**Kick-off: mecanum rover with a five-joint arm**

Schools and university labs order from our catalogue. They want one robot that teaches mapping, vision, speech and manipulation: a mecanum-wheeled rover that carries a five-joint arm with a gripper. We plan 1,000 a year. It sits in the middle of the price range, so cost counts, but play in the joints will lose us repeat orders.

**Use**
- Indoors, on dry floors. All four wheels must stay loaded where the floor is uneven by 10 mm under one wheel.
- Drives at 0.4 m/s and climbs a 1-in-12 ramp.
- Payload 0.5 kg: picked off the floor up to 100 mm ahead of the nose with the hand pointing down, then carried across the room.
- Grips anything from a card to an object 50 mm wide.
- Scans 180° ahead for mapping, sees depth from at least 400 mm above the floor, and sees the object close to the hand.
- Takes spoken commands, answers, and shows its view to a student standing behind it.
- Works a 60-minute lesson on one charge.

**Limits**
- At most 300 mm wide, 550 mm high, and 400 mm long with the arm folded.
- At most 6.5 kg, so that one student can carry it.

**Must fit**
- Our course computer: board 100 × 80 mm, holes 86 × 58 mm, 5 V, 10 W.
- 11.1 V lithium supply, charged from the labs' 12.6 V, 2 A chargers with 5.5 × 2.5 mm barrel plugs.

**Safety and service**
- One switch cuts every drive.
- A lab technician changes a joint's drive or the main fuse with hand tools.

We have our own assembly hall and a small machine shop. Regular suppliers cover castings, extrusions, plastics and rubber, sheet metal, turned and milled parts, printing, plating and circuit boards.

The designer's answer:

## What the floor and the payload ask

I design for 5.5 kg plus 0.5 kg of payload.

- **Ramp:** 6 × 9.81 / 12 = 4.9 N, or 0.06 N m at each 100 mm wheel.
- **Floor pick:** the shoulder axis sits 125 mm behind the nose and 231.5 mm up. A grip 100 mm ahead is therefore 225 mm out. With the hand pointing down and gripping 25 mm above the floor, the wrist is 232 mm from the shoulder.
- **Stretched arm:** the payload at 409 mm gives 0.5 × 9.81 × 0.409 = 2.0 N m. The arm itself, about 0.58 kg at a mean 0.23 m, adds 1.3 N m. That 3.3 N m also tilts the base joint.

## Choices that set the layout

| Question | Taken | Alternative | Why it loses |
|---|---|---|---|
| Four loaded wheels | Rear axle rocks on a lengthwise pivot | Rigid frame | 10 mm under one wheel lifts another, and mecanum steering needs all four |
| | | Four sprung wheels | 10 mm of sag at 15 N a wheel is 1.5 N/mm; the arm held sideways then leans the body about 3° |
| Link length | 129 mm, twice | 100 mm | 200 mm in all; the pick needs 232 |
| | | 150 mm | Stretched out it needs about 3.7 N m; the servo stalls at 3.4 |
| Base joint | Ring bearing, servo gives torque only | Arm on the servo's shaft | 3.3 N m of tilt bends the 5.9 mm spline at over 160 MPa and loads the servo's own bearings, whose play shows at the hand |
| Rollers per wheel | 12 | 9 | Rollers need 46 mm of running length instead of 35, and a wider wheel |

The battery and front motors lie in a low box. A deck on 30 mm posts carries the lidar in front, the arm behind it, then the computer. A mast over the computer carries the screen, the emergency button and the depth camera.

## A rear axle that rocks, but not under the arm

The rear motors sit in their own folded carrier, on two steel sleeves in 6 × 10 mm sintered bushes. Rounded horns stop it against the box at 3.4°. Over the 208 mm track that is 12 mm of wheel height.

A free pivot would let the loaded arm roll the body onto a stop. Two spring plungers, 45 mm either side, hold it level up to 25 N × 45 mm = 1.1 N m. I estimate that the arm asks 0.95 N m at worst on a level floor; to be tested.

## Wheels

With 12 rollers, contact passes to the next roller at (50 × sin 15° + 42.8 × tan 15°) × sin 45° = 17.3 mm from the roller's middle. The tyre runs to 17.7 mm, so contact just overlaps. Each roller is a TPU tyre moulded over a PA6 core, turning on a 3 mm pin trapped between two side plates. The core stands 0.5 mm proud at each end and takes the thrust, so the rubber doesn't rub. A brass hexagon coupling joins the motor's 6 mm shaft to the hub.

## Base joint: one stack, one load path

Four long screws pull clamp ring, housing, outer bearing ring and foot down onto the arm deck. The housing hangs on the outer ring with 0.3 mm under it, so the whole pull passes through the ring. At 420 N a screw, 1,680 N × 25 mm / 2 = 21 N m before the ring lifts, against 3.3. The servo's disc slides on its spline, so the bearing alone sets height and axis.

## Torque at each joint

For servos, I take half of stall as the torque that can be held for good.

| Joint | Needs, N m | Has, held / stall |
|---|---|---|
| Wheel | 0.06 on the ramp | 0.35 / 1.2 |
| Base | 0.3 on the ramp, stretched out, plus acceleration | 1.7 / 3.4 |
| Shoulder | 2.2 at the floor pick; 3.3 stretched | 1.7 / 3.4 |
| Elbow | 2.0 stretched | 1.7 / 3.4 |
| Wrist pitch | 0.9 | 1.7 / 3.4 |
| Wrist roll | 0.25, load 50 mm off axis | 0.6 / 1.2 |
| Gripper | 0.3 | 1.0 / 2.1 |

Each fork rides on its servo's driven disc and on an idler opposite. Four class 12.9 M2 screws clamp the driven cheek: 4 × 1 kN × 0.15 × 7 mm = 4.2 N m by friction, above the 3.4 N m stall.

Two geared cranks close the gripper, and followers keep the fingers parallel. Rated torque gives 1.0 / (2 × 0.03) = 17 N a finger when nearly shut. At a friction of 0.5, the payload needs 5 N. The pads open to 60 mm and overlap by 0.9 mm each when shut, which takes up play and holds a card.

## Materials and processes at 1,000 a year

Sheet needs no tooling and changes easily when a sensor does. Everything folded is 5052-H32, which takes an inside radius of one thickness. Flat, loaded pieces can be 6061-T6. The 48,000 rollers, 8,000 side plates and 4,000 hubs a year justify moulds.

| Pieces | Material | Process | What it asks of the shape |
|---|---|---|---|
| Box, decks, mast, brackets, links | 5052-H32, 1.52 and 1.9 mm | Laser, brake, anodise | Reliefs at bend ends, pressed nuts |
| Palm, cranks, followers, fingers, clamp ring, retainer | 6061-T6 sheet | Laser; pivot eyes reamed | Flat; module 2 teeth |
| Turntable, housing, foot | 6061-T6 | Turned, left bright | Seats keep their size |
| Hand adapter | 6061-T6 | Sawn, milled | Tongue and disc in one |
| Couplings; gripper sleeves | Brass C360 | Turned | Hexagon bar; round bar |
| Pivot sleeves | Steel 11SMnPb30 | Turned | Collar against the carrier |
| Side plates, hubs | PA6-GF30 | Injection moulded | Draft, rounded roots |
| Roller cores, tyres | PA6, TPU | Moulded, overmoulded | Barrel shape |
| Finger pads | Natural rubber | Moulded | Pocket for the finger |
| Three circuit boards | FR4 | Etched, populated | – |

Bought, among others: servos, gearmotors, 6808 bearing, battery, computer, lidar, both cameras, microphones, speaker, screen, emergency button, arm labels, plungers, posts and fasteners.

## Supply and moving leads

With every drive at stall, the rail carries 4 × 2.9 + 5 × 3 + 3 = 29.6 A, behind a 30 A fuse. The main switch and the emergency button are in line, and either turns off a MOSFET in that rail.

The servos' five leads plug into upright sockets under an open hatch in the deck, so the arm's leads go on last. Those that pass the elbow and wrist bow outside the cheeks. At the elbow 184 mm is free, where the full range takes 124.

## Assembly and service

1. Posts, plungers, front motors and rear axle go into the box.
2. Battery, speaker and belly cover follow, then controller and display.
3. The base joint is built on the bench and joins the deck with the lidar and wings.
4. Motor, display, switch and charging leads are plugged in, the emergency button's two are left hanging out at the tail, and the deck goes down.
5. Computer, arm, hand, mast and wheels follow. Then the emergency button's leads are pushed onto its tabs, and the arm's leads go on.

The base servo comes out downward without disturbing the bearing's press fit, once the shoulder servo is out, the main deck is lifted to reach the screws of the arm's posts, and the base joint is off it. The main fuse and battery plug are pulled from below.

## Check against the brief

| Target | Verdict |
|---|---|
| 300 wide, 550 high, 400 long | Met: 252, 497, about 347 with the arm folded |
| 6.5 kg | Met on paper: 5.5 kg design mass, about 5.8 when the pieces are added up; to be weighed |
| 0.4 m/s; 1-in-12 ramp | Met: 0.52 m/s at the motors' 12 V and 100 rpm, about 0.48 at 11.1 V; 0.06 of 0.35 N m |
| 10 mm uneven floor | Travel met, 12 mm; wheel load to be tested: a pressed plunger takes about 9 N off a wheel that carries 14, and the loaded arm stretched out sideways can take the other 5, so the rover's program must keep it drawn in and lengthwise while driving |
| 0.5 kg from the floor, 100 mm ahead | Met for a short lift, at about 65% of stall |
| Carry 0.5 kg | Met with the upper arm upright and the payload within about 180 mm of the shoulder axis |
| Card to 50 mm | Met: 0 to 60 mm |
| 180° scan | About 210° open; to be tested |
| Depth view from 400 mm; view at the hand | Depth: met, lenses at 482 mm. At the hand: to be tested; the wrist camera sits 50 mm above a grip that is only 82 mm ahead of it, so 31° below its axis; if its field or nearest range falls short, the bracket must tilt it or set it back |
| Speech, rear view | To be tested: the screen faces rearward, but upright and only 355 mm above the floor; if a standing student can't read it, the mast must tilt it; speech too |
| 60 minutes | To be tested: 67 Wh if full, of which electronics take about 25; the drives' mean draw is to be worked out against the rest |
| Course computer | Met: posts at 86 × 58 mm; 5 V, 4 A for its 10 W and 5.7 W at its ports |
| Charger | Fits; the blocking diode costs about 0.3 V, so the pack doesn't quite fill until an ideal diode replaces it |
| One switch | Met as wired: all drives, the lidar's included, are on the MOSFET's rail. But it can fail shorted, so a relay or a second MOSFET must go in series |
| Hand-tool service | Met, but the base servo is a long job |
| Little play in the joints | To be tested: the servos' gear play remains; 0.1° at the shoulder is 0.7 mm at the stretched hand, so the servo order needs a limit |
| Middle price | Not costed; to be done before release |

**Weak spots**
- Stretched out with 0.5 kg, the shoulder is almost at stall; only about 0.1 kg can be held there for good. If it gives way the load falls, so the controller's program keeps anything gripped within the floor pick's 225 mm, and beyond 180 mm only briefly; light objects lose reach too.
- There are no brakes, so the arm sags when power is cut, and a hand may be caught below. A label on each side of the upper arm tells students to keep their hands from under it and to lay it down before they switch off. The emergency button lets it down too; how hard it comes down with 0.5 kg is to be tested. If that can hurt, the shoulder needs a spring or a brake.
- The rocker switch is too small to strike without looking, so a latching emergency button with a 40 mm head sits in line with it, under the screen and 250 mm above the floor. It faces rearward: a student in front must reach round the mast. With the weight midway between the axles, 57 N × 96 / 250 = 22 N tips the rover if its front wheels don't roll. The button must move to where it is pressed downward and reached from all sides; whether a hard strike shoves or tips the rover is to be tested.
- The lidar is blind to the rear. A student may stand there, and the rear corners, 0.19 m from the middle, swing out unseen. The rover's program must therefore hold turns to 30° a second, which moves those corners at 0.1 m/s, and go nose first when it drives by itself; neither is in the model yet.
- The long base screws need exactly 0.25 N m, since they are loaded off centre.
- The steel disc screws and the stainless idler-side screws must not be swapped.

design.py (build123d, millimetres) builds the pieces and their assembly, and ends with product, the parts list, where each made piece names the folder of its shop programs. Its other words: bodies: what moves as one, the first standing still; joins: how the copies of a body hold; joints: a tree, each at 0 in the pose drawn; holds_by: the pair that keeps a setting, or hand, or load; stops: copies that meet at the end of a range; loops: pins that close a linkage; couples: gears, screws, belts and cables; followers: pushed along until they touch; rolls: how it runs on the floor; cables: drawn only; order: each copy with the way it comes from, and how far; show: about six seconds of the product at work; along: threaded on before the wire is fixed; yearly: how many are made in a year; spec: the ratings, loads, sizes and flows of such a product; drives: what moves each axis; tools: tool points with their payload. Part 1 of 4:

FILE: design.py
"""Mecanum rover with a five-joint arm, a gripper and a camera mast. It faces -x; its left side is -y."""

import functools
import math

from build123d import *


SIDES = (-1, 1)
X, Y, Z = Vector(1, 0, 0), Vector(0, 1, 0), Vector(0, 0, 1)
UP = (Align.CENTER, Align.CENTER, Align.MIN)
DOWN = (Align.CENTER, Align.CENTER, Align.MAX)
CUT = Mode.SUBTRACT

# Stock sheet; every bend has an inside radius of one thickness
SHEET, THIN, CRANK_T, RETAINER_T, FINGER_T = 1.9, 1.52, 2.28, 4.76, 6.35
CORNER = 2 * SHEET + 0.5  # from a box corner to where its two bends end
M2_HOLE, M25_HOLE, M3_HOLE, M4_HOLE = 2.4, 2.9, 3.4, 4.5
CLINCH_HOLE, GROMMET_HOLE = 4.2, 25
BOARD_T = 1.6

# Wheels
WHEEL_R, WHEEL_Y, FRONT_AXLE, REAR_AXLE = 50, 104, -99, 93
ROLLERS, ROLLER_SLANT, ROLLER_R, ROLLER_END_R, ROLLER_L = 12, 45, 7.2, 5.3, 37
ROLLER_CIRCLE = WHEEL_R - ROLLER_R
ROLLER_EDGE = 0.8  # the tyre's chamfered ends run clear of the plates' vees, so that the core takes the thrust
CORE_L, CORE_END_R, CORE_R, PIN_D, PIN_L = 38, 3.1, 3.7, 3, 45
PLATE_R, PLATE_FACE, PLATE_LOBE, PLATE_WALL = 48.8, 22, 12.5, 2.2
RIM_TOP, RIM_DRAFT = 18.6, 4  # the mould's halves shut on the rim's cone, in the rollers' vees
WALL_ROOT, RIB_ROOT, SPOKE_ROOT = 1.1, 0.6, 0.4  # inside radii of the wheels' mouldings
HUB_R, HUB_END, HUB_WALL, HUB_WEB, HUB_SPOKES = 24, 16, 1.8, (4, 6.5), 12
HUB_BOSS, HUB_BOSS_R = (-13, 8), 3.5  # the screw bosses between the two plates
WHEEL_SCREWS, WHEEL_SCREW_R, WHEEL_SCREW_SEAT = 6, 30.5, 16
COUPLING_AF, COUPLING_START, COUPLING_BORE, COUPLING_THREAD, SET_SCREW_Z, SET_SCREW_L = 14, 6.5, 15.5, 10, 6.5, 5
COUPLING_REAMED, COUPLING_CORNERS, COUPLING_EDGE = 6.03, COUPLING_AF + 2.2, 1.3

# Gearmotor, 37 mm, with a 6 mm D shaft
MOTOR_D, MOTOR_GEARS, MOTOR_CAN, MOTOR_CAN_L, MOTOR_ENCODER = 37, 24, 34.5, 30.8, 13
MOTOR_OFF, MOTOR_BOSS, MOTOR_BOSS_H, MOTOR_RING = 7, 12, 6, 31
SHAFT_D, SHAFT_FLAT, SHAFT_L, SHAFT_FLAT_L = 6, 5.5, 21, 12
MOTOR_HOLES = [(MOTOR_RING / 2 * math.cos(math.radians(a)), MOTOR_OFF + MOTOR_RING / 2 * math.sin(math.radians(a))) for a in (30, 150, 210, 330)]

# Motor box, from its top face
BOX_TOP, BOX_HALF, BOX_H, BOX_LIP = 88.1, 72, 52, 8
NOSE_X, NOSE_SLOPE, BOX_WALL_END, BOX_TAIL = -155.5, 15, 65, 146
NOSE_HOLES = [(y, z) for y in (-49, -16.5, 16.5, 49) for z in (-26.5, -42.5)]
MOTOR_Y = BOX_HALF - SHEET
COUPLING_L = WHEEL_Y + HUB_WEB[0] - MOTOR_Y - COUPLING_START
DECK_POSTS = [(x, s * y) for x, y in ((-74, 61.5), (136, 44)) for s in SIDES]
BELLY_POSTS = [(x, s * 55) for x in (-128, 3) for s in SIDES]
BOX_GROMMETS = [(FRONT_AXLE, 0), (REAR_AXLE, 0), (-40, 51)]
DECK_POST_L, LONG_POST_L, CONTROLLER_POST_L = 30, 50, 15
BELLY_Z, BELLY_X = BOX_TOP - SHEET - LONG_POST_L, (-152, 11)
FUSE_WINDOW_X, FUSE_WINDOW, BELLY_NOTCH = 15, (42, 28), (-3, 25)  # the main fuse and the pack's plug are pulled from below
BATTERY_X, BATTERY = -36, (56, 70, 38)
CLAMP_W, CLAMP_SCREW_Y, FOAM_T, FOAM_SQUEEZED = 24, 46, 3, 2

# Rear axle pendulum
PIVOT_Z, CARRIER_HALF, CARRIER_FLOOR, CARRIER_TOP = WHEEL_R + MOTOR_OFF, 30, -21.5, 15
BUSH_BORE, BUSH_D, BUSH_L, BUSH_FLANGE, PIVOT_PLAY, HANGER_SCREW = 6, 10, 6, (14, 2), 0.25, (44, 18)
# Each pivot is a steel sleeve, clamped to the carrier by an M4 at 2 N m (2.5 kN): its collar presses the sheet with 25 MPa, the nut's washer with 51
BUSH_SEAT, JOURNAL, JOURNAL_COLLAR, JOURNAL_BORE, JOURNAL_EDGE, WASHER = BUSH_D - 0.03, (BUSH_BORE - 0.02, 7), (12, 1.5), 4.1, 0.3, (4.3, 9, 0.8)
HORN_Y, HORN_Z, HORN_R = 62.5, 22.5, 3  # the rounded horns that stop it against the top of the box
# Two spring plungers, noses out, just touch the carrier's ears and keep it level up to 25 N x 45 = 1.1 N m; the loaded arm asks 0.95 at most. At the stop one is in by 2.7 of its 3
PLUNGER_AT, PLUNGER_D, PLUNGER_L, PLUNGER_NOSE, PLUNGER_STROKE, PLUNGER_NUT = (-37, 45), 10, 22, 4, 3, (16, 5)
EAR_Z, EAR_W, EAR_L = 19, 12, 12
PLUNGER_HOLES = [(REAR_AXLE + PLUNGER_AT[0], s * PLUNGER_AT[1]) for s in SIDES]
HANGER_X = CARRIER_HALF + JOURNAL_COLLAR[1] + PIVOT_PLAY + BUSH_FLANGE[1]
HANGER_SCREWS = [(REAR_AXLE + a * HANGER_SCREW[0], s * HANGER_SCREW[1]) for a in SIDES for s in SIDES]
ROCK = math.degrees(math.asin((BOX_TOP - SHEET - PIVOT_Z - HORN_R) / math.hypot(HORN_Y, HORN_Z)) - math.atan2(HORN_Z, HORN_Y))

# Deck, from its top face
DECK_TOP, DECK_HALF, DECK_H, DECK_FRONT, DECK_TAIL = BOX_TOP + DECK_POST_L + SHEET, 70.5, 31.5, -145, 151
TRUSS_X, TRUSS_PITCH, TRUSS_COUNT, TRUSS_W, TRUSS_Z = -121, 20.1, 13, 23, (-10, -24)
WINDOW, WINDOW_Z, KEY_Y, KEY_Z = (34, 13.5), -15, 8, -24.5
HATCH = [(0, 28), (21, 28), (31, 38), (40, 38), (40, 63), (0, 63)]  # open, between the right wing and the bay, over the controller's upright sockets
SWITCH_AT, SWITCH_CUT = (141.5, 56.5), (8.5, 13.7)  # in a corner of the tail, clear of the computer's plugs
CHARGE_AT = (18.5, -57)  # between the left wing and the bay
SPEAKER_X, SPEAKER_SCREW_Y = -135, 14  # behind the holes of the nose
LIDAR_X, LIDAR_FEET, LIDAR_FOOT_H = -102, [(x, y) for x in (-33.5, 33.5) for y in (-24.5, 24.5)], 10

# Boards
CONTROLLER_X, CONTROLLER = -16, (100, 72)
CONTROLLER_EAR_X, CONTROLLER_EAR_Y, CONTROLLER_EAR_HOLE = (14, 55), 64, (24, 59.5)  # the ear reaches under the deck's hatch
CONTROLLER_HOLES = [*((x, y) for x in (-45.5, 45.5) for y in (-31.5, 31.5)), CONTROLLER_EAR_HOLE]
CONTROLLER_Z = BOX_TOP + CONTROLLER_POST_L
MOTOR_PLUG_Y, PACK_PLUG_X, MAIN_FUSE_AT = 17.5, 41, (24, 2)  # on the controller's ends, and under it
SERVO_LEADS, PLUG_COLUMNS, PLUG_ROWS, USB_PLUG_Y = ["base", "shoulder", "elbow", "wrist pitch", "hand"], (32.5, 41, 49.5), (57, 46), 35.5
EAR_PLUGS = {**dict(zip(["power", *SERVO_LEADS], [(x, y) for y in PLUG_ROWS for x in PLUG_COLUMNS])), "USB": (PLUG_COLUMNS[0], USB_PLUG_Y)}  # upright, each with room for a finger above it
LEFT_PLUGS = {"switch": -1.5, "charge": 32}
POWER_INLET, POWER_OUTLET_Y = (-13, 41), 32
DISPLAY_X, DISPLAY_Z, DISPLAY, DISPLAY_SCREW_Y = -137, 103, (56, 24), 23.5
OLED_AT, KEY_AT = (0, DECK_TOP + WINDOW_Z + 0.8 - DISPLAY_Z), [(s * KEY_Y, DECK_TOP + KEY_Z - DISPLAY_Z) for s in SIDES]
DISPLAY_FOOT = [(-122, s * 18) for s in SIDES]
COMPUTER_X, COMPUTER_HOLES, COMPUTER_POST_L = 71, [(x, y) for x in (-43, 43) for y in (-29, 29)], 22  # holes 86 x 58 of the carrier board
USB_HUB_HOLES, USB_HUB_POST_L = [(x, y) for x in (-16, 16) for y in (-16, 16)], 8
USB_HUB_Z = DECK_TOP - SHEET + USB_HUB_POST_L
USB_HUB_W, PORT_PITCH, PORT_Z, USB_A = 72, 17.5, 5, (12.5, 5.1)  # USB-A sockets, spaced for grips of 16 x 8
COMPUTER_PORT_X, COMPUTER_USB_Y, COMPUTER_USB_Z = 53.5, (0.5, 0.5 + PORT_PITCH), (5.4, 13.9)
HDMI_AT, JACK_AT = (-18.5, 5.1), (35.7, 8)
POWER_X, POWER, POWER_HOLES, POWER_POST_L = 73, (66, 98), [(x, y) for x in (-29, 29) for y in (-45, 45)], 35

# Arm deck on its wings, from the deck's top face
ARM_X, ARM_POST_L, POST_HEAD_L = -30.5, 45, 15
WING_Y, WING_KNEE, WING_H, WING_FRONT, WING_TAIL = 57, 46, ARM_POST_L + POST_HEAD_L, -141, 10
WING_FEET, WING_TOPS = [(-135.5, 48), (-11, 48)], [(-136, 36.5), (4, 36.5)]
ARM_POSTS = [(x, y) for x in (-23.5, 23.5) for y in (-23.5, 23.5)]
ARM_DECK_TOP = DECK_TOP + WING_H + SHEET
TIE_SLOT = (2, 3.5)  # for a cable tie 2.5 wide
LUG_X, LUG_Y, LUG_H, LUG_SLOTS = WING_TAIL + 4.5, (7, 30), 16, [(y, -10.5) for y in (11.5, 25.5)]  # bent down at the arm deck's tail; the arm's leads are tied to it

# Base joint, from the arm deck's top face. The housing hangs by its lip on the bearing's outer ring, clear of its foot and of the deck, so the whole pull of the four long screws
# passes through that ring, however the clamp ring dishes. They are class 10.9, set to 0.25 N m and locked: 1.7 kN in all, which holds the ring down to 21 N m; the arm asks 3.3.
# The turntable's seat is 0.2 short, so that the retainer clamps the inner ring
BEARING_BORE, BEARING_OD, BEARING_W, INNER_SHOULDER, OUTER_SHOULDER = 40, 52, 7, 43, 49.5  # ball bearing 6808
HOUSING_D, HOUSING_TOP, HOUSING_EDGE, LEAD_IN = 62, 12, 0.2, 0.5
HOUSING_LIP, HOUSING_GAP, FOOT_PILOT, ARM_DECK_HOLE = 2, 0.3, 60, 50
BEARING_TOP = HOUSING_TOP - HOUSING_LIP
BEARING_Z = BEARING_TOP - BEARING_W
HOUSING_BORES = [(FOOT_PILOT, BEARING_Z + HOUSING_GAP), (BEARING_OD + 0.01, BEARING_TOP), (OUTER_SHOULDER, HOUSING_TOP)]  # diameter and ceiling; the second is the seat, H7
FOOT_D, FOOT_SPIGOT, FOOT_BOSS = FOOT_PILOT - 0.1, (ARM_DECK_HOLE - 0.15, 5), (38, 7.5)  # diameter and length: in the arm deck, and down to the servo plate
FOOT_BORES = [(OUTER_SHOULDER, BEARING_Z - 0.5), (INNER_SHOULDER + 1.5, -3), (25, -FOOT_BOSS[1])]  # diameter and floor
DOWEL_Y, DOWEL_D, DOWEL_L, DOWEL_HOLE, SERVO_PLATE_SCREW_R = 27.5, 2, 4, 1.98, 15.75
TURNTABLE_D, TURNTABLE_H, TURNTABLE_STEP, TURNTABLE_BORE, TURNTABLE_SCREW_R = 46, HOUSING_LIP + 3.8, 0.5, 19, 16.5
BEARING_SEAT, TURNTABLE_SEAT_END = BEARING_BORE + 0.01, TURNTABLE_H + BEARING_W - 0.2  # k5
TURNTABLE_HUB, TURNTABLE_WEB, DISC_PILOT, DISC_PILOT_L, WEB_HOLE = 24, 3, 20.03, 1.5, 6.8
TURNTABLE_TOP, SERVO_PLATE_Z = ARM_DECK_TOP + BEARING_TOP + TURNTABLE_H, ARM_DECK_TOP - FOOT_BOSS[1] - SHEET

# Bus servo, 40 x 20, about its output axis; the discs have four M2 on a 14 circle
SERVO_HALF, SERVO_NOSE, SERVO_TAIL, SERVO_W, SERVO_BAND = 19.1, 10, -30, 20, (-9.2, 7.8)
DISC_D, DISC_T, DISC_FACE, DISC_SCREW_R, DISC_CENTRE_HOLE, IDLER_BOSS = 20, 4, 26.1, 7, 8, 25.6
COLLAR_D, IDLER_THREAD = 7.5, 7  # the collar of the idler's screw, and the depth of its hole
BASE_DISC_FACE = SERVO_PLATE_Z - SERVO_HALF + DISC_FACE
DISC_HOLES = [(DISC_SCREW_R, 0), (0, DISC_SCREW_R), (-DISC_SCREW_R, 0), (0, -DISC_SCREW_R)]
DRIVE_HOLES = [(-20.5, -7), (-20.5, 7), (-27.5, 0)]
IDLER_HOLES = [(-27.5, -7), (-27.5, 7)]
SOCKET_AT, SERVO_NOTCH = (-4.5, -12), (3.5, 2.5)
SMALL_DISC_D, SMALL_DISC_FACE, SMALL_HOLES = 19, 5.9, [(x, y) for x in (-8, -19.5) for y in (-9.5, 9.5)]
SMALL_SOCKET = (-8, -15)
SMALL_W, ROLL_SERVO, GRIP_SERVO = 25, (22, 24), (30, 24)  # length behind the axis, depth

# Links, along x from their joint
SHOULDER_Z, LINK = 231.5, 129
POSE = (45, -100, -70)  # shoulder from upright, elbow and wrist from straight
LINK_HALF, LINK_Y, FORK_Y = 16, SERVO_HALF + SHEET, DISC_FACE + SHEET
FORK_KNEE, FORK_WEB, FORK_WEB_Y, LINK_END = 27, 41, 20, LINK + 18
SIDE_SCREWS = [(x, z) for x in (51, 87.5) for z in (-9.5, 9.5)]
WEB_SCREWS = [(y, z) for y in (-11.5, 11.5) for z in (-9.5, 9.5)]
COVER_Z, COVER_SHOULDER, COVER_TONGUE = LINK_HALF + THIN, [(107, SERVO_HALF), (109.5, 16.5), (117.5, 14.5)], (118.5, 7.5)
COVER_END = LINK + 8  # the tongue's end
LABEL_W, LABEL_X = 28, 69.25  # between the side screws of the upper arm
WRIST_KNEE, WRIST_FACE, WRIST_FACE_Y = 41, 54, 17
CAMERA_Z, CAMERA_SCREW_Y, BRACKET_SCREWS = 50, 22, [(s * 8.5, 19) for s in SIDES]
GUARD_SCREWS = [(s * 6, -9) for s in SIDES]
CAMERA_SOCKET, BRACKET_TIE_Y, BRACKET_TIE_Z = (14, -9), -11, (26, 33)

# Gripper, in the wrist's frame; z = 0 is the palm's upper face
HAND_X = WRIST_FACE - SHEET + SMALL_DISC_FACE
TONGUE_L, TONGUE_T, TONGUE_SCREWS = 18, 3, [(70, s * 5) for s in SIDES]
ADAPTER_HOLES = [(DISC_SCREW_R * a * math.sqrt(0.5), DISC_SCREW_R * b * math.sqrt(0.5)) for a, b in ((1, 1), (-1, 1), (-1, -1), (1, -1))]
MODULE, TEETH, BACKLASH = 2, 15, 0.35  # module 2 for the laser
GEAR_AT, FOLLOWER_AT, CRANK_L, CRANK_ANGLE = (93, MODULE * TEETH / 2), (112.5, 6), 30, 40
CRANK_Z, EYE_D, EYE_R, PIVOT_HOLE, FINGER_TOP = SMALL_DISC_FACE - SHEET, 4.5, 3.75, 3.1, 3
SLEEVE_D, SLEEVE_L, SLEEVE_COLLAR, SLEEVE_EDGE = EYE_D - 0.07, 2.45, 7, 0.2
PALM_SLEEVE, FINGER_SLEEVE = (((SLEEVE_D, SLEEVE_L), (SLEEVE_COLLAR, height), PIVOT_HOLE, SLEEVE_EDGE) for height in (CRANK_Z, CRANK_Z - FINGER_TOP))
FINGER_PIN = (FOLLOWER_AT[0] - GEAR_AT[0], FOLLOWER_AT[1] - GEAR_AT[1])
TIP_X, TIP_Y, TIP_W, PAD_FACE, PAD_H = (25.5, 40), -10, 4, -14.3, 10
GRIP_RANGE = (-43, 37)  # shut, each pad is squeezed by 0.9, which takes up backlash and play

# Rear bay, mast and what they carry
BAY_X, BAY_H, MAST_HALF = (40, 132), 68, 68
BAY_FEET, BAY_SCREWS, BAY_SCREW_Z = [(48, 57), (124, 57)], (48, 125.5), -10.5
SHELF_Z = DECK_TOP + BAY_H
MAST_FEET, MAST_X, MAST_WEB, MAST_WEB_FOOT, MAST_H = [(47, 55), (122, 55)], 107.5, 146, 27, 258.5
CAP_Z, CAP_SCREWS, CAP_TAB_Y, CAP_SCREW_Z = SHELF_Z + MAST_H, (113, 137), 25, -9
MIC_X, MIC_R, MIC_PLUG_Z, MIC_SCREWS = 91, 37, 9, [(x, y) for x in (-30, 30) for y in (-39, 39)]
SCREEN_Z, SCREEN_PLUG, SCREEN_SCREWS = 355, (5, 55), [(y, z) for y in (-58, 58) for z in (-28, 30)]
RIBBON_PLUG_AT, RIBBON_PLUG = (-25, 8.5), (10, 17)
STOP_Z, STOP_THREAD, STOP_HOLE, STOP_PLATE, STOP_BODY, STOP_STEM = 250, (16, 12), 16.2, (50, 1), 20, 10  # the emergency button, under the screen
MAST_CAMERA_X, MAST_CAMERA_SCREWS = 100.5, [(24, s * 15) for s in SIDES]


# ---- Features that many pieces share

def polar(radius, degrees):
    return radius * math.cos(math.radians(degrees)), radius * math.sin(math.radians(degrees))


def outline(points, radius=0.0, mode=Mode.ADD):
    """A polygon in the current sketch, its corners rounded by radius, or by a point's third number."""
    face = Face(Wire.make_polygon([p[:2] for p in points]))
    for p in points:
        if r := p[2] if len(p) > 2 else radius:
            face = face.fillet_2d(r, [face.vertices().sort_by_distance((*p[:2], 0))[0]])
    add(face if face.normal_at().Z > 0 else -face, mode=mode)


def holes(points, diameter):
    """Round holes in the current sketch."""
    with Locations(*points):
        Circle(diameter / 2, mode=CUT)


def slot(start, end, width, mode=CUT):
    SlotArc(Edge.make_line(start, end), width, mode=mode)


def both_sides(points):
    return [(x, s * y) for x, y in points for s in SIDES]


def moved(points, dx=0.0, dy=0.0):
    return [(x + dx, y + dy) for x, y in points]


def upper(points):
    return [p for p in points if p[1] > 0]


def side_plane(y):
    """Sketches on it are in x and z; it is extruded toward -y."""
    return Plane.XZ.offset(-y)


def bend(start, end, leg_a, leg_b, t=SHEET, relief=(0, 0)):
    """Turns the sharp outer corner from start to end into a bend. The legs point away from it along the two walls; relief is the length notched beyond each end."""
    start, end, a, b = Vector(start), Vector(end), Vector(leg_a).normalized(), Vector(leg_b).normalized()
    along, half = (end - start).normalized(), math.radians(a.get_angle(b)) / 2
    setback, inward = 2 * t / math.tan(half), (a + b).normalized()
    centre = inward * (2 * t / math.sin(half))
    to_a, to_b = (centre - a * setback).normalized(), (centre - b * setback).normalized()

    def corner(at, reach):
        rim = [inward * -0.5, a * reach - to_a * 0.3, a * reach + to_a * 2 * t, centre, b * reach + to_b * 2 * t, b * reach - to_b * 0.3]
        return Face(Wire.make_polygon([at + p for p in (rim if reach > setback else rim[:2] + rim[3:4] + rim[5:])]))

    extrude(corner(start, setback), amount=(end - start).length, dir=along, mode=CUT)
    for at, way, length in ((start, -along, relief[0]), (end, along, relief[1])):
        if length:
            extrude(corner(at, setback + 0.6 * t), amount=length, dir=way, mode=CUT)
    inner, outer = ([start + centre - v * r for v in (to_a, inward, to_b)] for r in (t, 2 * t))
    section = Wire([Edge.make_three_point_arc(*outer), Edge.make_line(outer[2], inner[2]), Edge.make_three_point_arc(*inner), Edge.make_line(inner[0], outer[0])])
    extrude(Face(section), amount=(end - start).length, dir=along)


def motor_seat(x, z, open_to):
    """Seat of a 37 mm gearmotor: four of its M3 on a 31 circle, and an open slot for its 12 mm boss."""
    holes(moved(MOTOR_HOLES, x, z), M3_HOLE)
    slot((x, z), (x, open_to), MOTOR_BOSS + 0.4)


def disc_seat(x=0.0, y=0.0):
    """Seat of a 20 mm servo disc: eight holes on a 14 circle round its centre screw."""
    holes([(x, y)], DISC_CENTRE_HOLE)
    holes(moved([polar(DISC_SCREW_R, 45 * k) for k in range(8)], x, y), M2_HOLE)


# ---- Chassis

def make_motor_box():
    knee, axle = NOSE_X + NOSE_SLOPE, WHEEL_R - BOX_TOP
    slope = Plane((knee, 0, 0), x_dir=(1, 0, 1), z_dir=(-1, 0, 1))
    slope_l, wide = NOSE_SLOPE * math.sqrt(2), BOX_HALF - CORNER - 0.7
    with BuildPart() as box:
        with BuildSketch():
            outline([(knee, -BOX_HALF), (BOX_TAIL, -BOX_HALF), (BOX_TAIL, BOX_HALF), (knee, BOX_HALF)])
            holes(DECK_POSTS, M4_HOLE)
            holes(BELLY_POSTS + moved(CONTROLLER_HOLES, CONTROLLER_X), M3_HOLE)
            holes(DISPLAY_FOOT + HANGER_SCREWS, CLINCH_HOLE)
            holes(BOX_GROMMETS, GROMMET_HOLE)
            holes(PLUNGER_HOLES, PLUNGER_D + 0.5)
            with Locations((FUSE_WINDOW_X, 0)):
                RectangleRounded(*FUSE_WINDOW, 4, mode=CUT)
        extrude(amount=-SHEET)
        for s in SIDES:
            with BuildSketch(side_plane(s * BOX_HALF)):
                outline([(knee + 2.5, 0), (BOX_TAIL, 0), (BOX_TAIL, -BOX_LIP, 1), (BOX_WALL_END, -BOX_LIP, 2), (BOX_WALL_END, -BOX_H, 2),
                         (NOSE_X + SHEET + 0.5, -BOX_H, 1), (NOSE_X + SHEET + 0.5, -NOSE_SLOPE - 1.1), (knee + 2.5 - CORNER, -CORNER - 0.9), (knee + 2.5, -CORNER - 0.9)])
                motor_seat(FRONT_AXLE, axle, -BOX_H - 10)
                for x in (8, -24):  # accessory slots
                    slot((x, -12.5), (x, -44.5), 4.5)
                slot((8, -28.5), (-24, -28.5), 4.5)
                holes([(19.5, z) for z in (-12.5, -28.5, -44.5)], 3.6)
                holes([(27.5, -10.5), (27.5, -34.5), (-148, -42.5)], 2.8)
            extrude(amount=s * SHEET)
            bend((knee + 2.5, s * BOX_HALF, 0), (BOX_TAIL, s * BOX_HALF, 0), -s * Y, -Z, relief=(3, 0))
        with BuildSketch(slope):
            outline([(0, -wide), (0, wide), (-4, wide), (-4, BOX_HALF), (-slope_l, BOX_HALF), (-slope_l, -BOX_HALF), (-4, -BOX_HALF), (-4, -wide)])
        extrude(amount=-SHEET)
        bend((knee, -wide, 0), (knee, wide, 0), X, (-1, 0, -1), relief=(0.4, 0.4))
        with BuildSketch(Plane.YZ.offset(NOSE_X)):
            outline([(-BOX_HALF, -NOSE_SLOPE), (BOX_HALF, -NOSE_SLOPE), (BOX_HALF, -BOX_H - 1, 1), (-BOX_HALF, -BOX_H - 1, 1)])
            holes(NOSE_HOLES, 4.2)
            slot((0, NOSE_HOLES[0][1]), (0, NOSE_HOLES[1][1]), 4.2)
        extrude(amount=SHEET)
        bend((NOSE_X, -BOX_HALF, -NOSE_SLOPE), (NOSE_X, BOX_HALF, -NOSE_SLOPE), (1, 0, 1), -Z)
    return box.part


def make_belly_cover():
    half = MOTOR_Y - 0.5
    with BuildPart() as cover:
        with BuildSketch():
            right = [BELLY_NOTCH, (BELLY_X[1], BELLY_NOTCH[1]), (BELLY_X[1], half), (BELLY_X[0], half)]
            outline(right + [(x, -y) for x, y in right[::-1]], 3)
            holes(BELLY_POSTS + both_sides([(SPEAKER_X, SPEAKER_SCREW_Y)]), M3_HOLE)
            holes(both_sides([(BATTERY_X, CLAMP_SCREW_Y)]), CLINCH_HOLE)
            for x in (FRONT_AXLE - 12, FRONT_AXLE, FRONT_AXLE + 12):  # air for the front motors
                slot((x, -40), (x, 40), 4)
        extrude(amount=-THIN)
    return cover.part


def make_battery_clamp():
    x, y, top = BATTERY[0] / 2 + THIN + 0.8, BATTERY[1] / 2 + THIN + 0.8, BATTERY[2] + FOAM_SQUEEZED + THIN
    w = CLAMP_W / 2
    with BuildPart() as clamp:
        with BuildSketch(Plane.XY.offset(top)):
            Rectangle(CLAMP_W, 2 * y)
            Rectangle(2 * x, CLAMP_W)
        extrude(amount=-THIN)
        for s in SIDES:
            with BuildSketch(side_plane(s * y)):
                outline([(-w, 0), (w, 0), (w, top), (-w, top)])
            extrude(amount=s * THIN)
            bend((-w, s * y, top), (w, s * y, top), -s * Y, -Z, THIN)
            with BuildSketch():
                outline([(-w, s * (y - THIN)), (w, s * (y - THIN)), (w, s * (CLAMP_SCREW_Y + 6), 3), (-w, s * (CLAMP_SCREW_Y + 6), 3)])
                holes([(0, s * CLAMP_SCREW_Y)], M3_HOLE)
            extrude(amount=THIN)
            bend((-w, s * (y - THIN), 0), (w, s * (y - THIN), 0), s * Y, Z, THIN)
            with BuildSketch(Plane.YZ.offset(s * x)):  # tabs keep the pack from sliding
                outline([(-w, top), (w, top), (w, top - 15, 3), (-w, top - 15, 3)])
            extrude(amount=-s * THIN)
            bend((s * x, -w, top), (s * x, w, top), -s * X, -Z, THIN)
    return clamp.part


def make_axle_carrier():
    x, y, floor = CARRIER_HALF, BOX_HALF, CARRIER_FLOOR
    with BuildPart() as carrier:
        with BuildSketch(Plane.XY.offset(floor)):
            Rectangle(2 * x, 2 * y)
        extrude(amount=SHEET)
        for s in SIDES:
            with BuildSketch(side_plane(s * y)):
                outline([(CORNER - x, floor), (x - CORNER, floor), (x - CORNER, CARRIER_TOP, 3), (CORNER - x, CARRIER_TOP, 3)])
                motor_seat(0, -MOTOR_OFF, CARRIER_TOP + 10)
            extrude(amount=s * SHEET)
            bend((CORNER - x, s * y, floor), (x - CORNER, s * y, floor), -s * Y, Z, relief=(CORNER, CORNER))
        wide, high, ear = HORN_Y + HORN_R, HORN_Z + HORN_R, (PLUNGER_AT[1] - EAR_W / 2, PLUNGER_AT[1] + EAR_W / 2)
        horned = [(wide, floor), (wide, high, HORN_R), (wide - 10, high, HORN_R), (wide - 25, 9, 6)]
        eared = [(wide, floor), (wide, 9, 3), (ear[1], 9, 2), (ear[1], EAR_Z), (ear[0], EAR_Z), (ear[0], 9, 2)]
        for s, right in zip(SIDES, (eared, horned)):
            with BuildSketch(Plane.YZ.offset(s * x)):
                outline(right + [(-p[0], *p[1:]) for p in right[::-1]])
                holes([(0, 0)], JOURNAL_BORE)
            extrude(amount=-s * SHEET)
            bend((s * x, -wide, floor), (s * x, wide, floor), -s * X, Z, relief=(y - wide, y - wide))
        for s in SIDES:  # the ears under the plungers
            with BuildSketch(Plane.XY.offset(EAR_Z)):
                outline([(SHEET - x, s * ear[0]), (SHEET - x, s * ear[1]), (-x - EAR_L, s * ear[1], 2), (-x - EAR_L, s * ear[0], 2)])
            extrude(amount=-SHEET)
            bend((SHEET - x, s * ear[0], EAR_Z), (SHEET - x, s * ear[1], EAR_Z), -X, -Z)
    return carrier.part


def make_axle_hanger():
    top, half, foot = BOX_TOP - SHEET - PIVOT_Z, HANGER_SCREW[1] + 8, HANGER_SCREW[0] - HANGER_X
    with BuildPart() as hanger:
        with BuildSketch(Plane.YZ):
            outline([(-half, top), (half, top), (half, top - 10, 3), (9, -11, 5), (-9, -11, 5), (-half, top - 10, 3)])
            holes([(0, 0)], BUSH_SEAT)  # reamed; the 10 mm sintered bush is pressed in
        extrude(amount=SHEET)
        with BuildSketch(Plane.XY.offset(top)):
            outline([(0, -half), (foot + 6, -half, 3), (foot + 6, half, 3), (0, half)])
            holes(both_sides([(foot, HANGER_SCREW[1])]), M3_HOLE)
        extrude(amount=-SHEET)
        bend((0, -half, top), (0, half, top), X, -Z)
    return hanger.part


def collared_sleeve(journal, collar, bore, edge):
    """journal and collar: diameter and length of each."""
    with BuildPart() as sleeve:
        Cylinder(collar[0] / 2, collar[1], align=DOWN)
        Cylinder(journal[0] / 2, journal[1], align=UP)
        chamfer(sleeve.edges().group_by(Axis.Z)[-1], edge)
        Hole(bore / 2)
    return sleeve.part


def make_pivot_sleeve():
    return collared_sleeve(JOURNAL, JOURNAL_COLLAR, JOURNAL_BORE, JOURNAL_EDGE)


def make_deck():
    with BuildPart() as deck:
        with BuildSketch():
            outline([(DECK_FRONT, -DECK_HALF), (DECK_TAIL, -DECK_HALF), (DECK_TAIL, DECK_HALF), (DECK_FRONT, DECK_HALF)])
            holes(DECK_POSTS, M4_HOLE)
            holes(moved(ARM_POSTS, ARM_X) + moved(POWER_HOLES, POWER_X) + both_sides(WING_FEET[1:]), M3_HOLE)
            holes(moved(COMPUTER_HOLES, COMPUTER_X), M25_HOLE)
            holes(moved(LIDAR_FEET, LIDAR_X) + moved(USB_HUB_HOLES, COMPUTER_X) + both_sides(WING_FEET[:1] + BAY_FEET), CLINCH_HOLE)
            outline(HATCH, 4, CUT)
            holes([CHARGE_AT], 12.2)
            with Locations(SWITCH_AT):
                Rectangle(*SWITCH_CUT, mode=CUT)  # cut-out of a 15 x 10.5 rocker switch
        extrude(amount=-SHEET)
        for s in SIDES:
            with BuildSketch(side_plane(s * DECK_HALF)):
                outline([(DECK_FRONT + SHEET + 0.3, 0), (DECK_TAIL, 0), (DECK_TAIL, -DECK_H, 3), (DECK_FRONT + SHEET + 0.3, -DECK_H, 3)])
                for k in range(TRUSS_COUNT):
                    x, (base, tip) = TRUSS_X + k * TRUSS_PITCH, TRUSS_Z[::1 - 2 * (k % 2)]
                    outline([(x - TRUSS_W / 2, base), (x + TRUSS_W / 2, base), (x, tip)], 0.4, CUT)
            extrude(amount=s * SHEET)
            bend((DECK_FRONT + CORNER + 1, s * DECK_HALF, 0), (DECK_TAIL, s * DECK_HALF, 0), -s * Y, -Z, relief=(CORNER + 1, 0))
        wide, front = DECK_HALF - CORNER - 1, DECK_HALF - 1
        with BuildSketch(Plane.YZ.offset(DECK_FRONT)):
            outline([(-wide, 0), (wide, 0), (wide, -5), (front, -5), (front, -DECK_H, 1.5), (-front, -DECK_H, 1.5), (-front, -5), (-wide, -5)])
            with Locations((0, WINDOW_Z)):
                RectangleRounded(*WINDOW, 1, mode=CUT)
            holes([(s * KEY_Y, KEY_Z) for s in SIDES], 7.2)
            for s in SIDES:
                for z in (-9.6, -17.3, -25):
                    slot((s * 45, z), (s * 61, z), 4)
        extrude(amount=SHEET)
        bend((DECK_FRONT, -wide, 0), (DECK_FRONT, wide, 0), X, -Z, relief=(0.5, 0.5))
    return deck.part


def make_display_bracket():
    half, top, foot = DISPLAY_SCREW_Y + 5, DISPLAY_Z - BOX_TOP, DISPLAY_FOOT[0][0] - DISPLAY_X
    with BuildPart() as bracket:
        with BuildSketch():
            outline([(0, -half), (foot + 6, -half, 3), (foot + 6, half, 3), (0, half)])
            holes(moved(DISPLAY_FOOT, -DISPLAY_X), M3_HOLE)
        extrude(amount=SHEET)
        with BuildSketch(Plane.YZ):
            ear = DISPLAY_SCREW_Y - 5
            outline([(-half, 0), (half, 0), (half, top + 5, 2), (ear, top + 5, 2), (ear, 9, 2), (-ear, 9, 2), (-ear, top + 5, 2), (-half, top + 5, 2)])
            holes([(s * DISPLAY_SCREW_Y, top) for s in SIDES], CLINCH_HOLE)
        extrude(amount=SHEET)
        bend((0, -half, 0), (0, half, 0), X, Z)
    return bracket.part


@functools.cache
def make_wing_right():
    lean = WING_H - WING_KNEE
    top_y, slope_l, throat, heel = WING_Y - lean, lean * math.sqrt(2), -74, -5
    with BuildPart() as wing:
        with BuildSketch(side_plane(WING_Y)):
            outline([(WING_FRONT, 0), (heel, 0), (heel, 22.5, 1), (WING_TAIL, 41.5, 3), (WING_TAIL, WING_KNEE), (throat, WING_KNEE),
                     (throat, 41.5, 1), (-129, 31, 2), (WING_FRONT, 18, 2)])
            outline([(-118.5, 20), (-74.5, 20), (-75, 26), (-114.5, 23.5)], 0.4, CUT)
            outline([(-69.5, 20), (-51.5, 20), (-59.5, 27.5), (-70, 26)], 0.4, CUT)
            outline([(-53.5, 30.5), (-44, 21), (-28.5, 38.5), (-46.5, 38.5)], 0.4, CUT)
        extrude(amount=THIN)
        with BuildSketch():
            outline([(WING_FRONT, WING_Y), (heel, WING_Y), (heel, 42, 3), (WING_FRONT, 42, 3)])
            holes(WING_FEET[:1], M3_HOLE)
            holes(WING_FEET[1:], CLINCH_HOLE)
        extrude(amount=THIN)
        bend((WING_FRONT, WING_Y, 0), (heel, WING_Y, 0), -Y, Z, THIN)
        with BuildSketch(Plane((0, WING_Y, WING_KNEE), x_dir=X, z_dir=(0, -1, -1))):
            outline([(throat, 0), (WING_TAIL, 0), (WING_TAIL, slope_l), (WING_FRONT, slope_l), (WING_FRONT, slope_l - 7, 2), (throat, slope_l - 7, 2)])
        extrude(amount=THIN)
        bend((throat, WING_Y, WING_KNEE), (WING_TAIL, WING_Y, WING_KNEE), -Z, (0, -1, 1), THIN)
        with BuildSketch(Plane.XY.offset(WING_H)):
            outline([(WING_FRONT, top_y), (WING_TAIL, top_y), (WING_TAIL, 31, 3), (WING_FRONT, 31, 3)])
            holes(WING_TOPS, CLINCH_HOLE)
        extrude(amount=-THIN)
        bend((WING_FRONT, top_y, WING_H), (WING_TAIL, top_y, WING_H), -Y, (0, 1, -1), THIN)
    return wing.part


def make_wing_left():
    with BuildPart() as wing:
        add(make_wing_right())
        mirror(about=Plane.XZ, mode=Mode.REPLACE)
    return wing.part


def make_arm_deck():
    front, tail, lug, half = WING_FRONT - ARM_X, WING_TAIL - ARM_X, LUG_X - ARM_X, 42
    with BuildPart() as deck:
        with BuildSketch():
            outline([(front, -half), (tail, -half), (tail, LUG_Y[0], 0), (lug, LUG_Y[0], 0), (lug, LUG_Y[1], 0), (tail, LUG_Y[1], 0), (tail, half), (front, half)], 4)
            holes([(0, 0)], ARM_DECK_HOLE)  # pilot of the bearing's foot, with a notch for its dowel
            slot((0, 0), (0, DOWEL_Y + 0.3), DOWEL_D + 0.2)
            holes(ARM_POSTS + moved(both_sides(WING_TOPS), -ARM_X), M3_HOLE)
            slot((-70, -22), (-70, 22), 8)
        extrude(amount=-SHEET)
        with BuildSketch(Plane.YZ.offset(lug)):
            outline([(LUG_Y[0], 0), (LUG_Y[1], 0), (LUG_Y[1], -LUG_H, 3), (LUG_Y[0], -LUG_H, 3)])
            with Locations(*LUG_SLOTS):
                RectangleRounded(*TIE_SLOT, 0.5, mode=CUT)
        extrude(amount=-SHEET)
        bend((lug, LUG_Y[0], 0), (lug, LUG_Y[1], 0), -X, -Z)
    return deck.part


@functools.cache
def make_bay_side_right():
    front, tail = BAY_X
    with BuildPart() as side:
        with BuildSketch(side_plane(MAST_HALF)):
            outline([(front, 0), (tail, 0), (tail, BAY_H - 0.5, 2), (front, BAY_H - 0.5, 2)])
            outline([(57, 61), (80, 61), (75.5, 54), (75.5, 40.5), (57, 52)], 0.4, CUT)
            outline([(57, 40), (76, 28), (76, 24), (67, 13.5), (57, 13.5)], 0.4, CUT)
            holes([(x, BAY_H + BAY_SCREW_Z) for x in BAY_SCREWS], M4_HOLE)
        extrude(amount=SHEET)
        with BuildSketch():
            outline([(front, MAST_HALF), (tail, MAST_HALF), (tail, 51, 3), (front, 51, 3)])
            holes(BAY_FEET, M3_HOLE)
        extrude(amount=SHEET)
        bend((front, MAST_HALF, 0), (tail, MAST_HALF, 0), -Y, Z)
    return side.part


def make_bay_side_left():
    with BuildPart() as side:
        add(make_bay_side_right())
        mirror(about=Plane.XZ, mode=Mode.REPLACE)
    return side.part


def make_shelf():
    (front, tail), half = BAY_X, MAST_HALF - SHEET
    with BuildPart() as shelf:
        with BuildSketch():
            outline([(front, -half), (tail, -half), (tail, half), (front, half)])
            holes(both_sides(MAST_FEET), CLINCH_HOLE)
            holes(moved(MIC_SCREWS, MIC_X), M3_HOLE)
        extrude(amount=-SHEET)
        for s in SIDES:
            for start, end, x, relief in ((front, 55, BAY_SCREWS[0], (0, 2)), (118.5, tail, BAY_SCREWS[1], (2, 0))):
                with BuildSketch(side_plane(s * half)):
                    outline([(start, 0), (end, 0), (end, -17, 3), (start, -17, 3)])
                    holes([(x, BAY_SCREW_Z)], 5.4)  # M4 clinch nut
                extrude(amount=s * SHEET)
                bend((start, s * half, 0), (end, s * half, 0), -s * Y, -Z, relief=relief)
    return shelf.part


def make_mast():
    toe, heel, edge = BAY_X[0] + 1, BAY_X[1] - 1, MAST_WEB - CORNER
    with BuildPart() as mast:
        with BuildSketch(Plane.YZ.offset(MAST_WEB)):
            outline([(-MAST_HALF, MAST_WEB_FOOT), (MAST_HALF, MAST_WEB_FOOT), (MAST_HALF, MAST_H), (-MAST_HALF, MAST_H)])
            for z in (50, 86.5, 122.5, 211.5):
                right = [(38.5, z - 10), (46.5, z - 2.5), (46.5, z + 2.5), (38.5, z + 10)]
                outline(right + [(-y, h) for y, h in right[::-1]], 2, CUT)
            with Locations((0, 167)):
                RectangleRounded(114, 40.5, 1, mode=CUT)
            holes(moved(SCREEN_SCREWS, 0, SCREEN_Z - SHELF_Z), M25_HOLE)
            holes([(0, STOP_Z - SHELF_Z)], STOP_HOLE)
            holes([(s * CAP_TAB_Y, MAST_H + CAP_SCREW_Z) for s in SIDES], M25_HOLE)
        extrude(amount=-SHEET)
        for s in SIDES:
            with BuildSketch(side_plane(s * MAST_HALF)):
                outline([(toe, 0), (heel, 0), (heel, 4.5), (edge, MAST_WEB_FOOT - 4), (edge, MAST_WEB_FOOT), (MAST_WEB, MAST_WEB_FOOT), (MAST_WEB, MAST_H),
                         (MAST_X, MAST_H, 2), (MAST_X, 67, 2), (toe, 4.5)])
                for low, high in ((162, 231), (130, 146.5), (98, 114)):
                    outline([(122.5, low), (133.5, low - 16.5), (133.5, high - 16.5), (122.5, high)], 0.4, CUT)
                outline([(114.5, 53), (92.5, 27.5), (98, 18), (119, 48)], 0.4, CUT)
                outline([(76, 9.5), (92, 9.5), (86, 20.5)], 0.4, CUT)
                holes([(x, MAST_H + CAP_SCREW_Z) for x in CAP_SCREWS], M25_HOLE)
            extrude(amount=s * SHEET)
            bend((MAST_WEB, s * MAST_HALF, MAST_WEB_FOOT), (MAST_WEB, s * MAST_HALF, MAST_H), -s * Y, -X)
            with BuildSketch():
                outline([(toe, s * MAST_HALF), (heel, s * MAST_HALF), (heel, s * 49, 3), (toe, s * 49, 3)])
                holes([(x, s * y) for x, y in MAST_FEET], M3_HOLE)
            extrude(amount=SHEET)
            bend((toe, s * MAST_HALF, 0), (heel, s * MAST_HALF, 0), -s * Y, Z)
    return mast.part


def make_mast_cap():
    front, back, half, low = MAST_X - 2.5, MAST_WEB - SHEET, MAST_HALF - SHEET, CAP_SCREW_Z - 5
    with BuildPart() as cap:
        with BuildSketch():
            outline([(front, -half), (back - 2.5, -half), (back - 2.5, -half + 6), (back, -half + 6), (back, half - 6), (back - 2.5, half - 6), (back - 2.5, half), (front, half)])
            holes(moved(MAST_CAMERA_SCREWS, MAST_CAMERA_X), M3_HOLE)
            for s in SIDES:
                slot((123, s * 43), (123, s * 47), 20)
        extrude(amount=-SHEET)
        for s in SIDES:
            with BuildSketch(side_plane(s * half)):
                outline([(front, 0), (back - 2.5, 0), (back - 2.5, low, 2), (front, low, 2)])
                holes([(x, CAP_SCREW_Z) for x in CAP_SCREWS], CLINCH_HOLE)
            extrude(amount=s * SHEET)
            bend((front, s * half, 0), (back - 2.5, s * half, 0), -s * Y, -Z)
            y = s * CAP_TAB_Y
            with BuildSketch(Plane.YZ.offset(back)):
                outline([(y - 5, 0), (y + 5, 0), (y + 5, low, 4), (y - 5, low, 4)])
                holes([(y, CAP_SCREW_Z)], CLINCH_HOLE)
            extrude(amount=-SHEET)
            bend((back, y - 5, 0), (back, y + 5, 0), -X, -Z, relief=(2, 2))
    return cap.part


# ---- Turntable

def turntable_screws():
    return [polar(TURNTABLE_SCREW_R, a) for a in (45, 135, 225, 315)]


def servo_plate_screws():
    return [polar(SERVO_PLATE_SCREW_R, a) for a in (-90, 0, 90)]


def rims_at(part, *circles):
    """The round edges on the axis that have these (diameter, z)."""
    return [e for e in part.edges().filter_by(GeomType.CIRCLE) if any(abs(e.radius - d / 2) + (e.arc_center - z * Z).length < 0.001 for d, z in circles)]


def make_bearing_housing():
    with BuildPart() as housing:
        with Locations((0, 0, HOUSING_GAP)):
            Cylinder(HOUSING_D / 2, HOUSING_TOP - HOUSING_GAP, align=UP)
        for diameter, ceiling in HOUSING_BORES:
            Cylinder(diameter / 2, ceiling, align=UP, mode=CUT)
        chamfer(rims_at(housing, (HOUSING_BORES[1][0], HOUSING_BORES[0][1])), LEAD_IN)
        chamfer(rims_at(housing, (HOUSING_D, HOUSING_TOP), (FOOT_PILOT, HOUSING_GAP)), HOUSING_EDGE)
    return housing.part


def make_bearing_foot():
    """It stands on the arm deck inside the housing, bears the bearing's outer ring, and carries the base servo."""
    with BuildPart() as foot:
        Cylinder(FOOT_D / 2, BEARING_Z, align=UP)
        for diameter, length in (FOOT_SPIGOT, FOOT_BOSS):
            Cylinder(diameter / 2, length, align=DOWN)
        for diameter, floor in FOOT_BORES:
            with Locations((0, 0, floor)):
                Cylinder(diameter / 2, BEARING_Z - floor, align=UP, mode=CUT)
        chamfer(rims_at(foot, (FOOT_D, BEARING_Z), *((d, -length) for d, length in (FOOT_SPIGOT, FOOT_BOSS))), LEAD_IN)
        with Locations((0, DOWEL_Y)):
            Hole(DOWEL_HOLE / 2)
        with Locations(*servo_plate_screws()):
            Hole(3 / 2)  # M3
    return foot.part


def make_servo_plate():
    """Its screws have 0.5 of play and are tightened last, so that the servo finds the bearing's axis."""
    with BuildPart() as plate:
        with BuildSketch():
            Circle(SERVO_PLATE_SCREW_R + 5)
            outline([(SERVO_TAIL - 2, -12, 3), (0, -12), (0, 12), (SERVO_TAIL - 2, 12, 3)])
            holes([(0, 0)], DISC_D + 1)
            holes(servo_plate_screws(), 4)
            holes(DRIVE_HOLES, M2_HOLE)
        extrude(amount=SHEET)
    return plate.part


def make_bearing_retainer():
    with BuildPart() as retainer:
        with BuildSketch():
            Circle(INNER_SHOULDER / 2)
            holes([(0, 0)], TURNTABLE_HUB + 0.3)
            holes(turntable_screws(), 3)
        extrude(amount=-RETAINER_T)
    return retainer.part


DISC_DEPTH = TURNTABLE_TOP - BASE_DISC_FACE
TURNTABLE_L = DISC_DEPTH + DISC_PILOT_L

def make_turntable():
    with BuildPart() as table:
        Cylinder(TURNTABLE_D / 2, TURNTABLE_H - TURNTABLE_STEP, align=DOWN)
        Cylinder(INNER_SHOULDER / 2, TURNTABLE_H, align=DOWN)  # bears on the inner ring alone
        Cylinder(BEARING_SEAT / 2, TURNTABLE_SEAT_END, align=DOWN)
        Cylinder(TURNTABLE_HUB / 2, TURNTABLE_L, align=DOWN)
        Cylinder(TURNTABLE_BORE / 2, DISC_DEPTH - TURNTABLE_WEB, align=DOWN, mode=CUT)
        with Locations((0, 0, -DISC_DEPTH)):  # pilot of the 20 mm servo disc
            Cylinder(DISC_PILOT / 2, DISC_PILOT_L, align=DOWN, mode=CUT)
        Hole(WEB_HOLE / 2)
        chamfer(rims_at(table, (TURNTABLE_D, 0), (TURNTABLE_BORE, 0), (BEARING_SEAT, -TURNTABLE_SEAT_END), (TURNTABLE_HUB, -TURNTABLE_L), (DISC_PILOT, -TURNTABLE_L)), LEAD_IN)
        with Locations(*turntable_screws()):
            Hole(M3_HOLE / 2)
        with Locations(*DISC_HOLES):
            Hole(M2_HOLE / 2)
    return table.part


def make_clamp_ring():
    rim = HOUSING_D / 2 + 1.5
    with BuildPart() as ring:
        with BuildSketch():
            Circle(rim)
            with Locations(*ARM_POSTS):
                Circle(5)
            fillet(vertices().filter_by(lambda v: abs(math.hypot(v.X, v.Y) - rim) < 0.01 and min(abs(v.X), abs(v.Y)) > 10), 3)
            holes([(0, 0)], OUTER_SHOULDER)
            holes(ARM_POSTS, M3_HOLE)
        extrude(amount=SHEET)
    return ring.part


def make_shoulder_bracket():
    axis, half = SHOULDER_Z - TURNTABLE_TOP, SERVO_W / 2 + 1
    with BuildPart() as bracket:
        with BuildSketch():
            Rectangle(2 * half, 2 * LINK_Y)
            RectangleRounded(31, 31, 4)
            holes(turntable_screws(), M3_HOLE)
            holes([(0, 0)], TURNTABLE_BORE)  # the way to the screws of the base servo's disc
        extrude(amount=SHEET)
        for s in SIDES:
            with BuildSketch(side_plane(s * LINK_Y)):
                outline([(-half, 0), (half, 0), (half, axis - LINK_HALF - 1, 2), (-half, axis - LINK_HALF - 1, 2)])
                holes([(y, axis + x) for x, y in DRIVE_HOLES + IDLER_HOLES], M2_HOLE)
            extrude(amount=s * SHEET)
            bend((-half, s * LINK_Y, 0), (half, s * LINK_Y, 0), -s * Y, Z)
    return bracket.part


# ---- Links: upper arm and forearm are the same pieces

def fork_cheeks(knee, web, web_y, slant_holes):
    """The two cheeks that ride on a servo's discs, and their slants in to the web."""
    for s in SIDES:
        with BuildSketch(side_plane(s * FORK_Y)) as cheek:
            Circle(LINK_HALF)
            Rectangle(knee, 2 * LINK_HALF, align=(Align.MIN, Align.CENTER))
            disc_seat()
        extrude(cheek.sketch, amount=s * SHEET)
        corner, slant = Vector(knee, s * FORK_Y, 0), Vector(web - knee, s * (web_y - FORK_Y), 0)
        with BuildSketch(Plane(corner, x_dir=slant, z_dir=slant.cross(Z))) as flank:
            Rectangle(slant.length, 2 * LINK_HALF, align=(Align.MIN, Align.CENTER))
            if slant_holes:
                holes(both_sides([(slant.length / 2 - 0.5, 7.5)]), 3)
        extrude(flank.sketch, amount=s * SHEET)
        bend(corner - Z * LINK_HALF, corner + Z * LINK_HALF, -X, slant)
        bend(corner + slant - Z * LINK_HALF, corner + slant + Z * LINK_HALF, -slant, -s * Y)


def make_link_fork():
    with BuildPart() as fork:
        with BuildSketch(Plane.YZ.offset(FORK_WEB)):
            Rectangle(2 * FORK_WEB_Y, 2 * LINK_HALF)
            disc_seat()
            holes(WEB_SCREWS, M25_HOLE)
        extrude(amount=-SHEET)
        fork_cheeks(FORK_KNEE, FORK_WEB, FORK_WEB_Y, True)
    return fork.part


def link_side_sketch(end, servo_holes):
    outline([(FORK_WEB + 0.5, -LINK_HALF, 1), (end, -LINK_HALF), (end, LINK_HALF), (FORK_WEB + 0.5, LINK_HALF, 1)])
    holes([(LINK, 0)], DISC_D + 1)
    holes(moved(servo_holes, LINK), M2_HOLE)
    holes(SIDE_SCREWS, M25_HOLE)
    slot((59.5, 0), (79, 0), 5.5)


def make_link_side_drive():
    """A plate of its own, so that the servo goes in with its discs on"""
    with BuildPart() as side:
        with BuildSketch(side_plane(LINK_Y)):
            link_side_sketch(LINK_END, DRIVE_HOLES)
        extrude(amount=SHEET)
    return side.part


def make_link_side_idler():
    with BuildPart() as side:
        with BuildSketch(side_plane(-LINK_Y)):
            link_side_sketch(LINK_END, IDLER_HOLES)
        extrude(amount=-SHEET)
        with BuildSketch(Plane.YZ.offset(LINK_END)):
            outline([(-LINK_Y, -LINK_HALF), (SERVO_HALF - 0.2, -LINK_HALF, 0.5), (SERVO_HALF - 0.2, LINK_HALF, 0.5), (-LINK_Y, LINK_HALF)])
            holes([(0, 0)], 17)
            slot((0, -7.5), (0, 7.5), 10)
        extrude(amount=-SHEET)
        bend((LINK_END, -LINK_Y, -LINK_HALF), (LINK_END, -LINK_Y, LINK_HALF), -X, Y)
    return side.part


def make_link_cover():
    start, end, low, tab = FORK_WEB + 5, 93, 4.5, 15
    with BuildPart() as cover:
        with BuildSketch(Plane.XY.offset(COVER_Z)):
            right = [(FORK_WEB, SERVO_HALF, 0), *COVER_SHOULDER, COVER_TONGUE, (COVER_END, COVER_TONGUE[1], 3)]
            outline(right + [(p[0], -p[1], *p[2:]) for p in right[::-1]], 1)
            slot((64, 0), (94.5, 0), 3)
            outline([(49.5, -4.5), (56.5, 0), (49.5, 4.5)], 0.4, CUT)
        extrude(amount=-THIN)
        for s in SIDES:
            with BuildSketch(side_plane(s * SERVO_HALF)):
                outline([(start, COVER_Z), (end, COVER_Z), (end, low, 2), (start, low, 2)])
                holes(upper(SIDE_SCREWS), CLINCH_HOLE)
            extrude(amount=s * THIN)
            bend((start, s * SERVO_HALF, COVER_Z), (end, s * SERVO_HALF, COVER_Z), -s * Y, -Z, THIN, (start - FORK_WEB, 1.6))
        with BuildSketch(Plane.YZ.offset(FORK_WEB)):
            right = [(tab, COVER_Z), (tab, 13.5), (tab + 1.3, 12), (tab + 1.3, low, 2), (6.7, low, 1), (5, 7, 1)]
            outline(right + [(-p[0], *p[1:]) for p in right[::-1]])
            holes(upper(WEB_SCREWS), CLINCH_HOLE)
        extrude(amount=THIN)
        bend((FORK_WEB, -tab, COVER_Z), (FORK_WEB, tab, COVER_Z), X, -Z, THIN, (0.5, 0.5))
    return cover.part


# ---- Wrist

def make_wrist_fork():
    y, ear = WRIST_FACE_Y, 13
    with BuildPart() as fork:
        with BuildSketch(Plane.YZ.offset(WRIST_FACE)):
            Rectangle(2 * y, 2 * LINK_HALF)
            outline([(-ear, -25), (ear, -25), (ear, 23), (-ear, 23)], 2.5)
            holes([(0, 0)], SMALL_DISC_D + 0.6)
            outline([(-6.4, -21), (6.4, -21), (6.4, 0), (-6.4, 0)], 1, CUT)
            holes([(b, a) for a, b in SMALL_HOLES], M2_HOLE)
            holes(BRACKET_SCREWS, M25_HOLE)
        extrude(amount=-SHEET)
        fork_cheeks(WRIST_KNEE, WRIST_FACE, y, False)
    return fork.part


def make_wrist_guard():
    half, floor, front = SMALL_W / 2 + 2 * THIN, -ROLL_SERVO[0] - THIN, WRIST_FACE - SHEET - 1.5
    back = front - 15
    with BuildPart() as guard:
        with BuildSketch(Plane.XY.offset(floor)):
            outline([(back, -half), (front, -half), (front, half), (back, half)])
            holes([(WRIST_FACE - SHEET + x, y) for y, x in GUARD_SCREWS], M2_HOLE)
        extrude(amount=THIN)
        for s in SIDES:
            with BuildSketch(side_plane(s * half)):
                outline([(back, floor), (front, floor), (front, -LINK_HALF - 0.3, 1), (back, -LINK_HALF - 0.3, 1)])
            extrude(amount=s * THIN)
            bend((back, s * half, floor), (front, s * half, floor), -s * Y, Z, THIN)
    return guard.part


def make_camera_bracket():
    with BuildPart() as bracket:
        with BuildSketch(Plane.YZ):
            right = [(13.5, 14), (13.5, 24), (CAMERA_SCREW_Y + 6, 40), (CAMERA_SCREW_Y + 6, CAMERA_Z + 6)]
            outline(right + [(-y, z) for y, z in right[::-1]], 3)
            holes(BRACKET_SCREWS, CLINCH_HOLE)
            holes([(s * CAMERA_SCREW_Y, CAMERA_Z) for s in SIDES], M3_HOLE)
            slot(*moved([(-4, CAMERA_Z), (4, CAMERA_Z)], *CAMERA_SOCKET), 9)  # the camera's plug
            with Locations(*[(BRACKET_TIE_Y, z) for z in BRACKET_TIE_Z]):  # the tie of the camera's and the hand's leads
                RectangleRounded(*TIE_SLOT, 0.5, rotation=90, mode=CUT)
        extrude(amount=-SHEET)
    return bracket.part


# ---- Gripper

def make_hand_adapter():
    with BuildPart() as adapter:
        Cylinder(DISC_D / 2, TONGUE_L, align=UP)
        with BuildSketch(Plane.XY.offset(TONGUE_T)):
            Rectangle(2 * DISC_D, 2 * DISC_D)
            Rectangle(TONGUE_T, 2 * DISC_D, align=(Align.MIN, Align.CENTER), mode=CUT)
        extrude(amount=TONGUE_L, mode=CUT)
        with Locations(*ADAPTER_HOLES):
            Hole(M2_HOLE / 2)
        with BuildSketch(Plane.YZ):
            with Locations(*[(y, x - HAND_X) for x, y in TONGUE_SCREWS]):
                Circle(2.5 / 2)
        extrude(amount=TONGUE_T, mode=CUT)
    return adapter.part


def make_palm():
    x, y = GEAR_AT
    with BuildPart() as palm:
        with BuildSketch():
            right = [(HAND_X + TONGUE_T + 3, 10, 1), (74, 10), (80, 15), (80, 27, 6), (106, 27, 6), (106, 14), (FOLLOWER_AT[0] + 5, 10.5, 4)]
            outline(right + [(p[0], -p[1], *p[2:]) for p in right[::-1]], 3)
            holes([(x, y)], SMALL_DISC_D + 0.6)
            holes([(x + b, y + a) for a, b in SMALL_HOLES], M2_HOLE)
            holes([(x, -y), *both_sides([FOLLOWER_AT])], PIVOT_HOLE)
            holes(TONGUE_SCREWS, M25_HOLE)
        extrude(amount=-SHEET)
    return palm.part
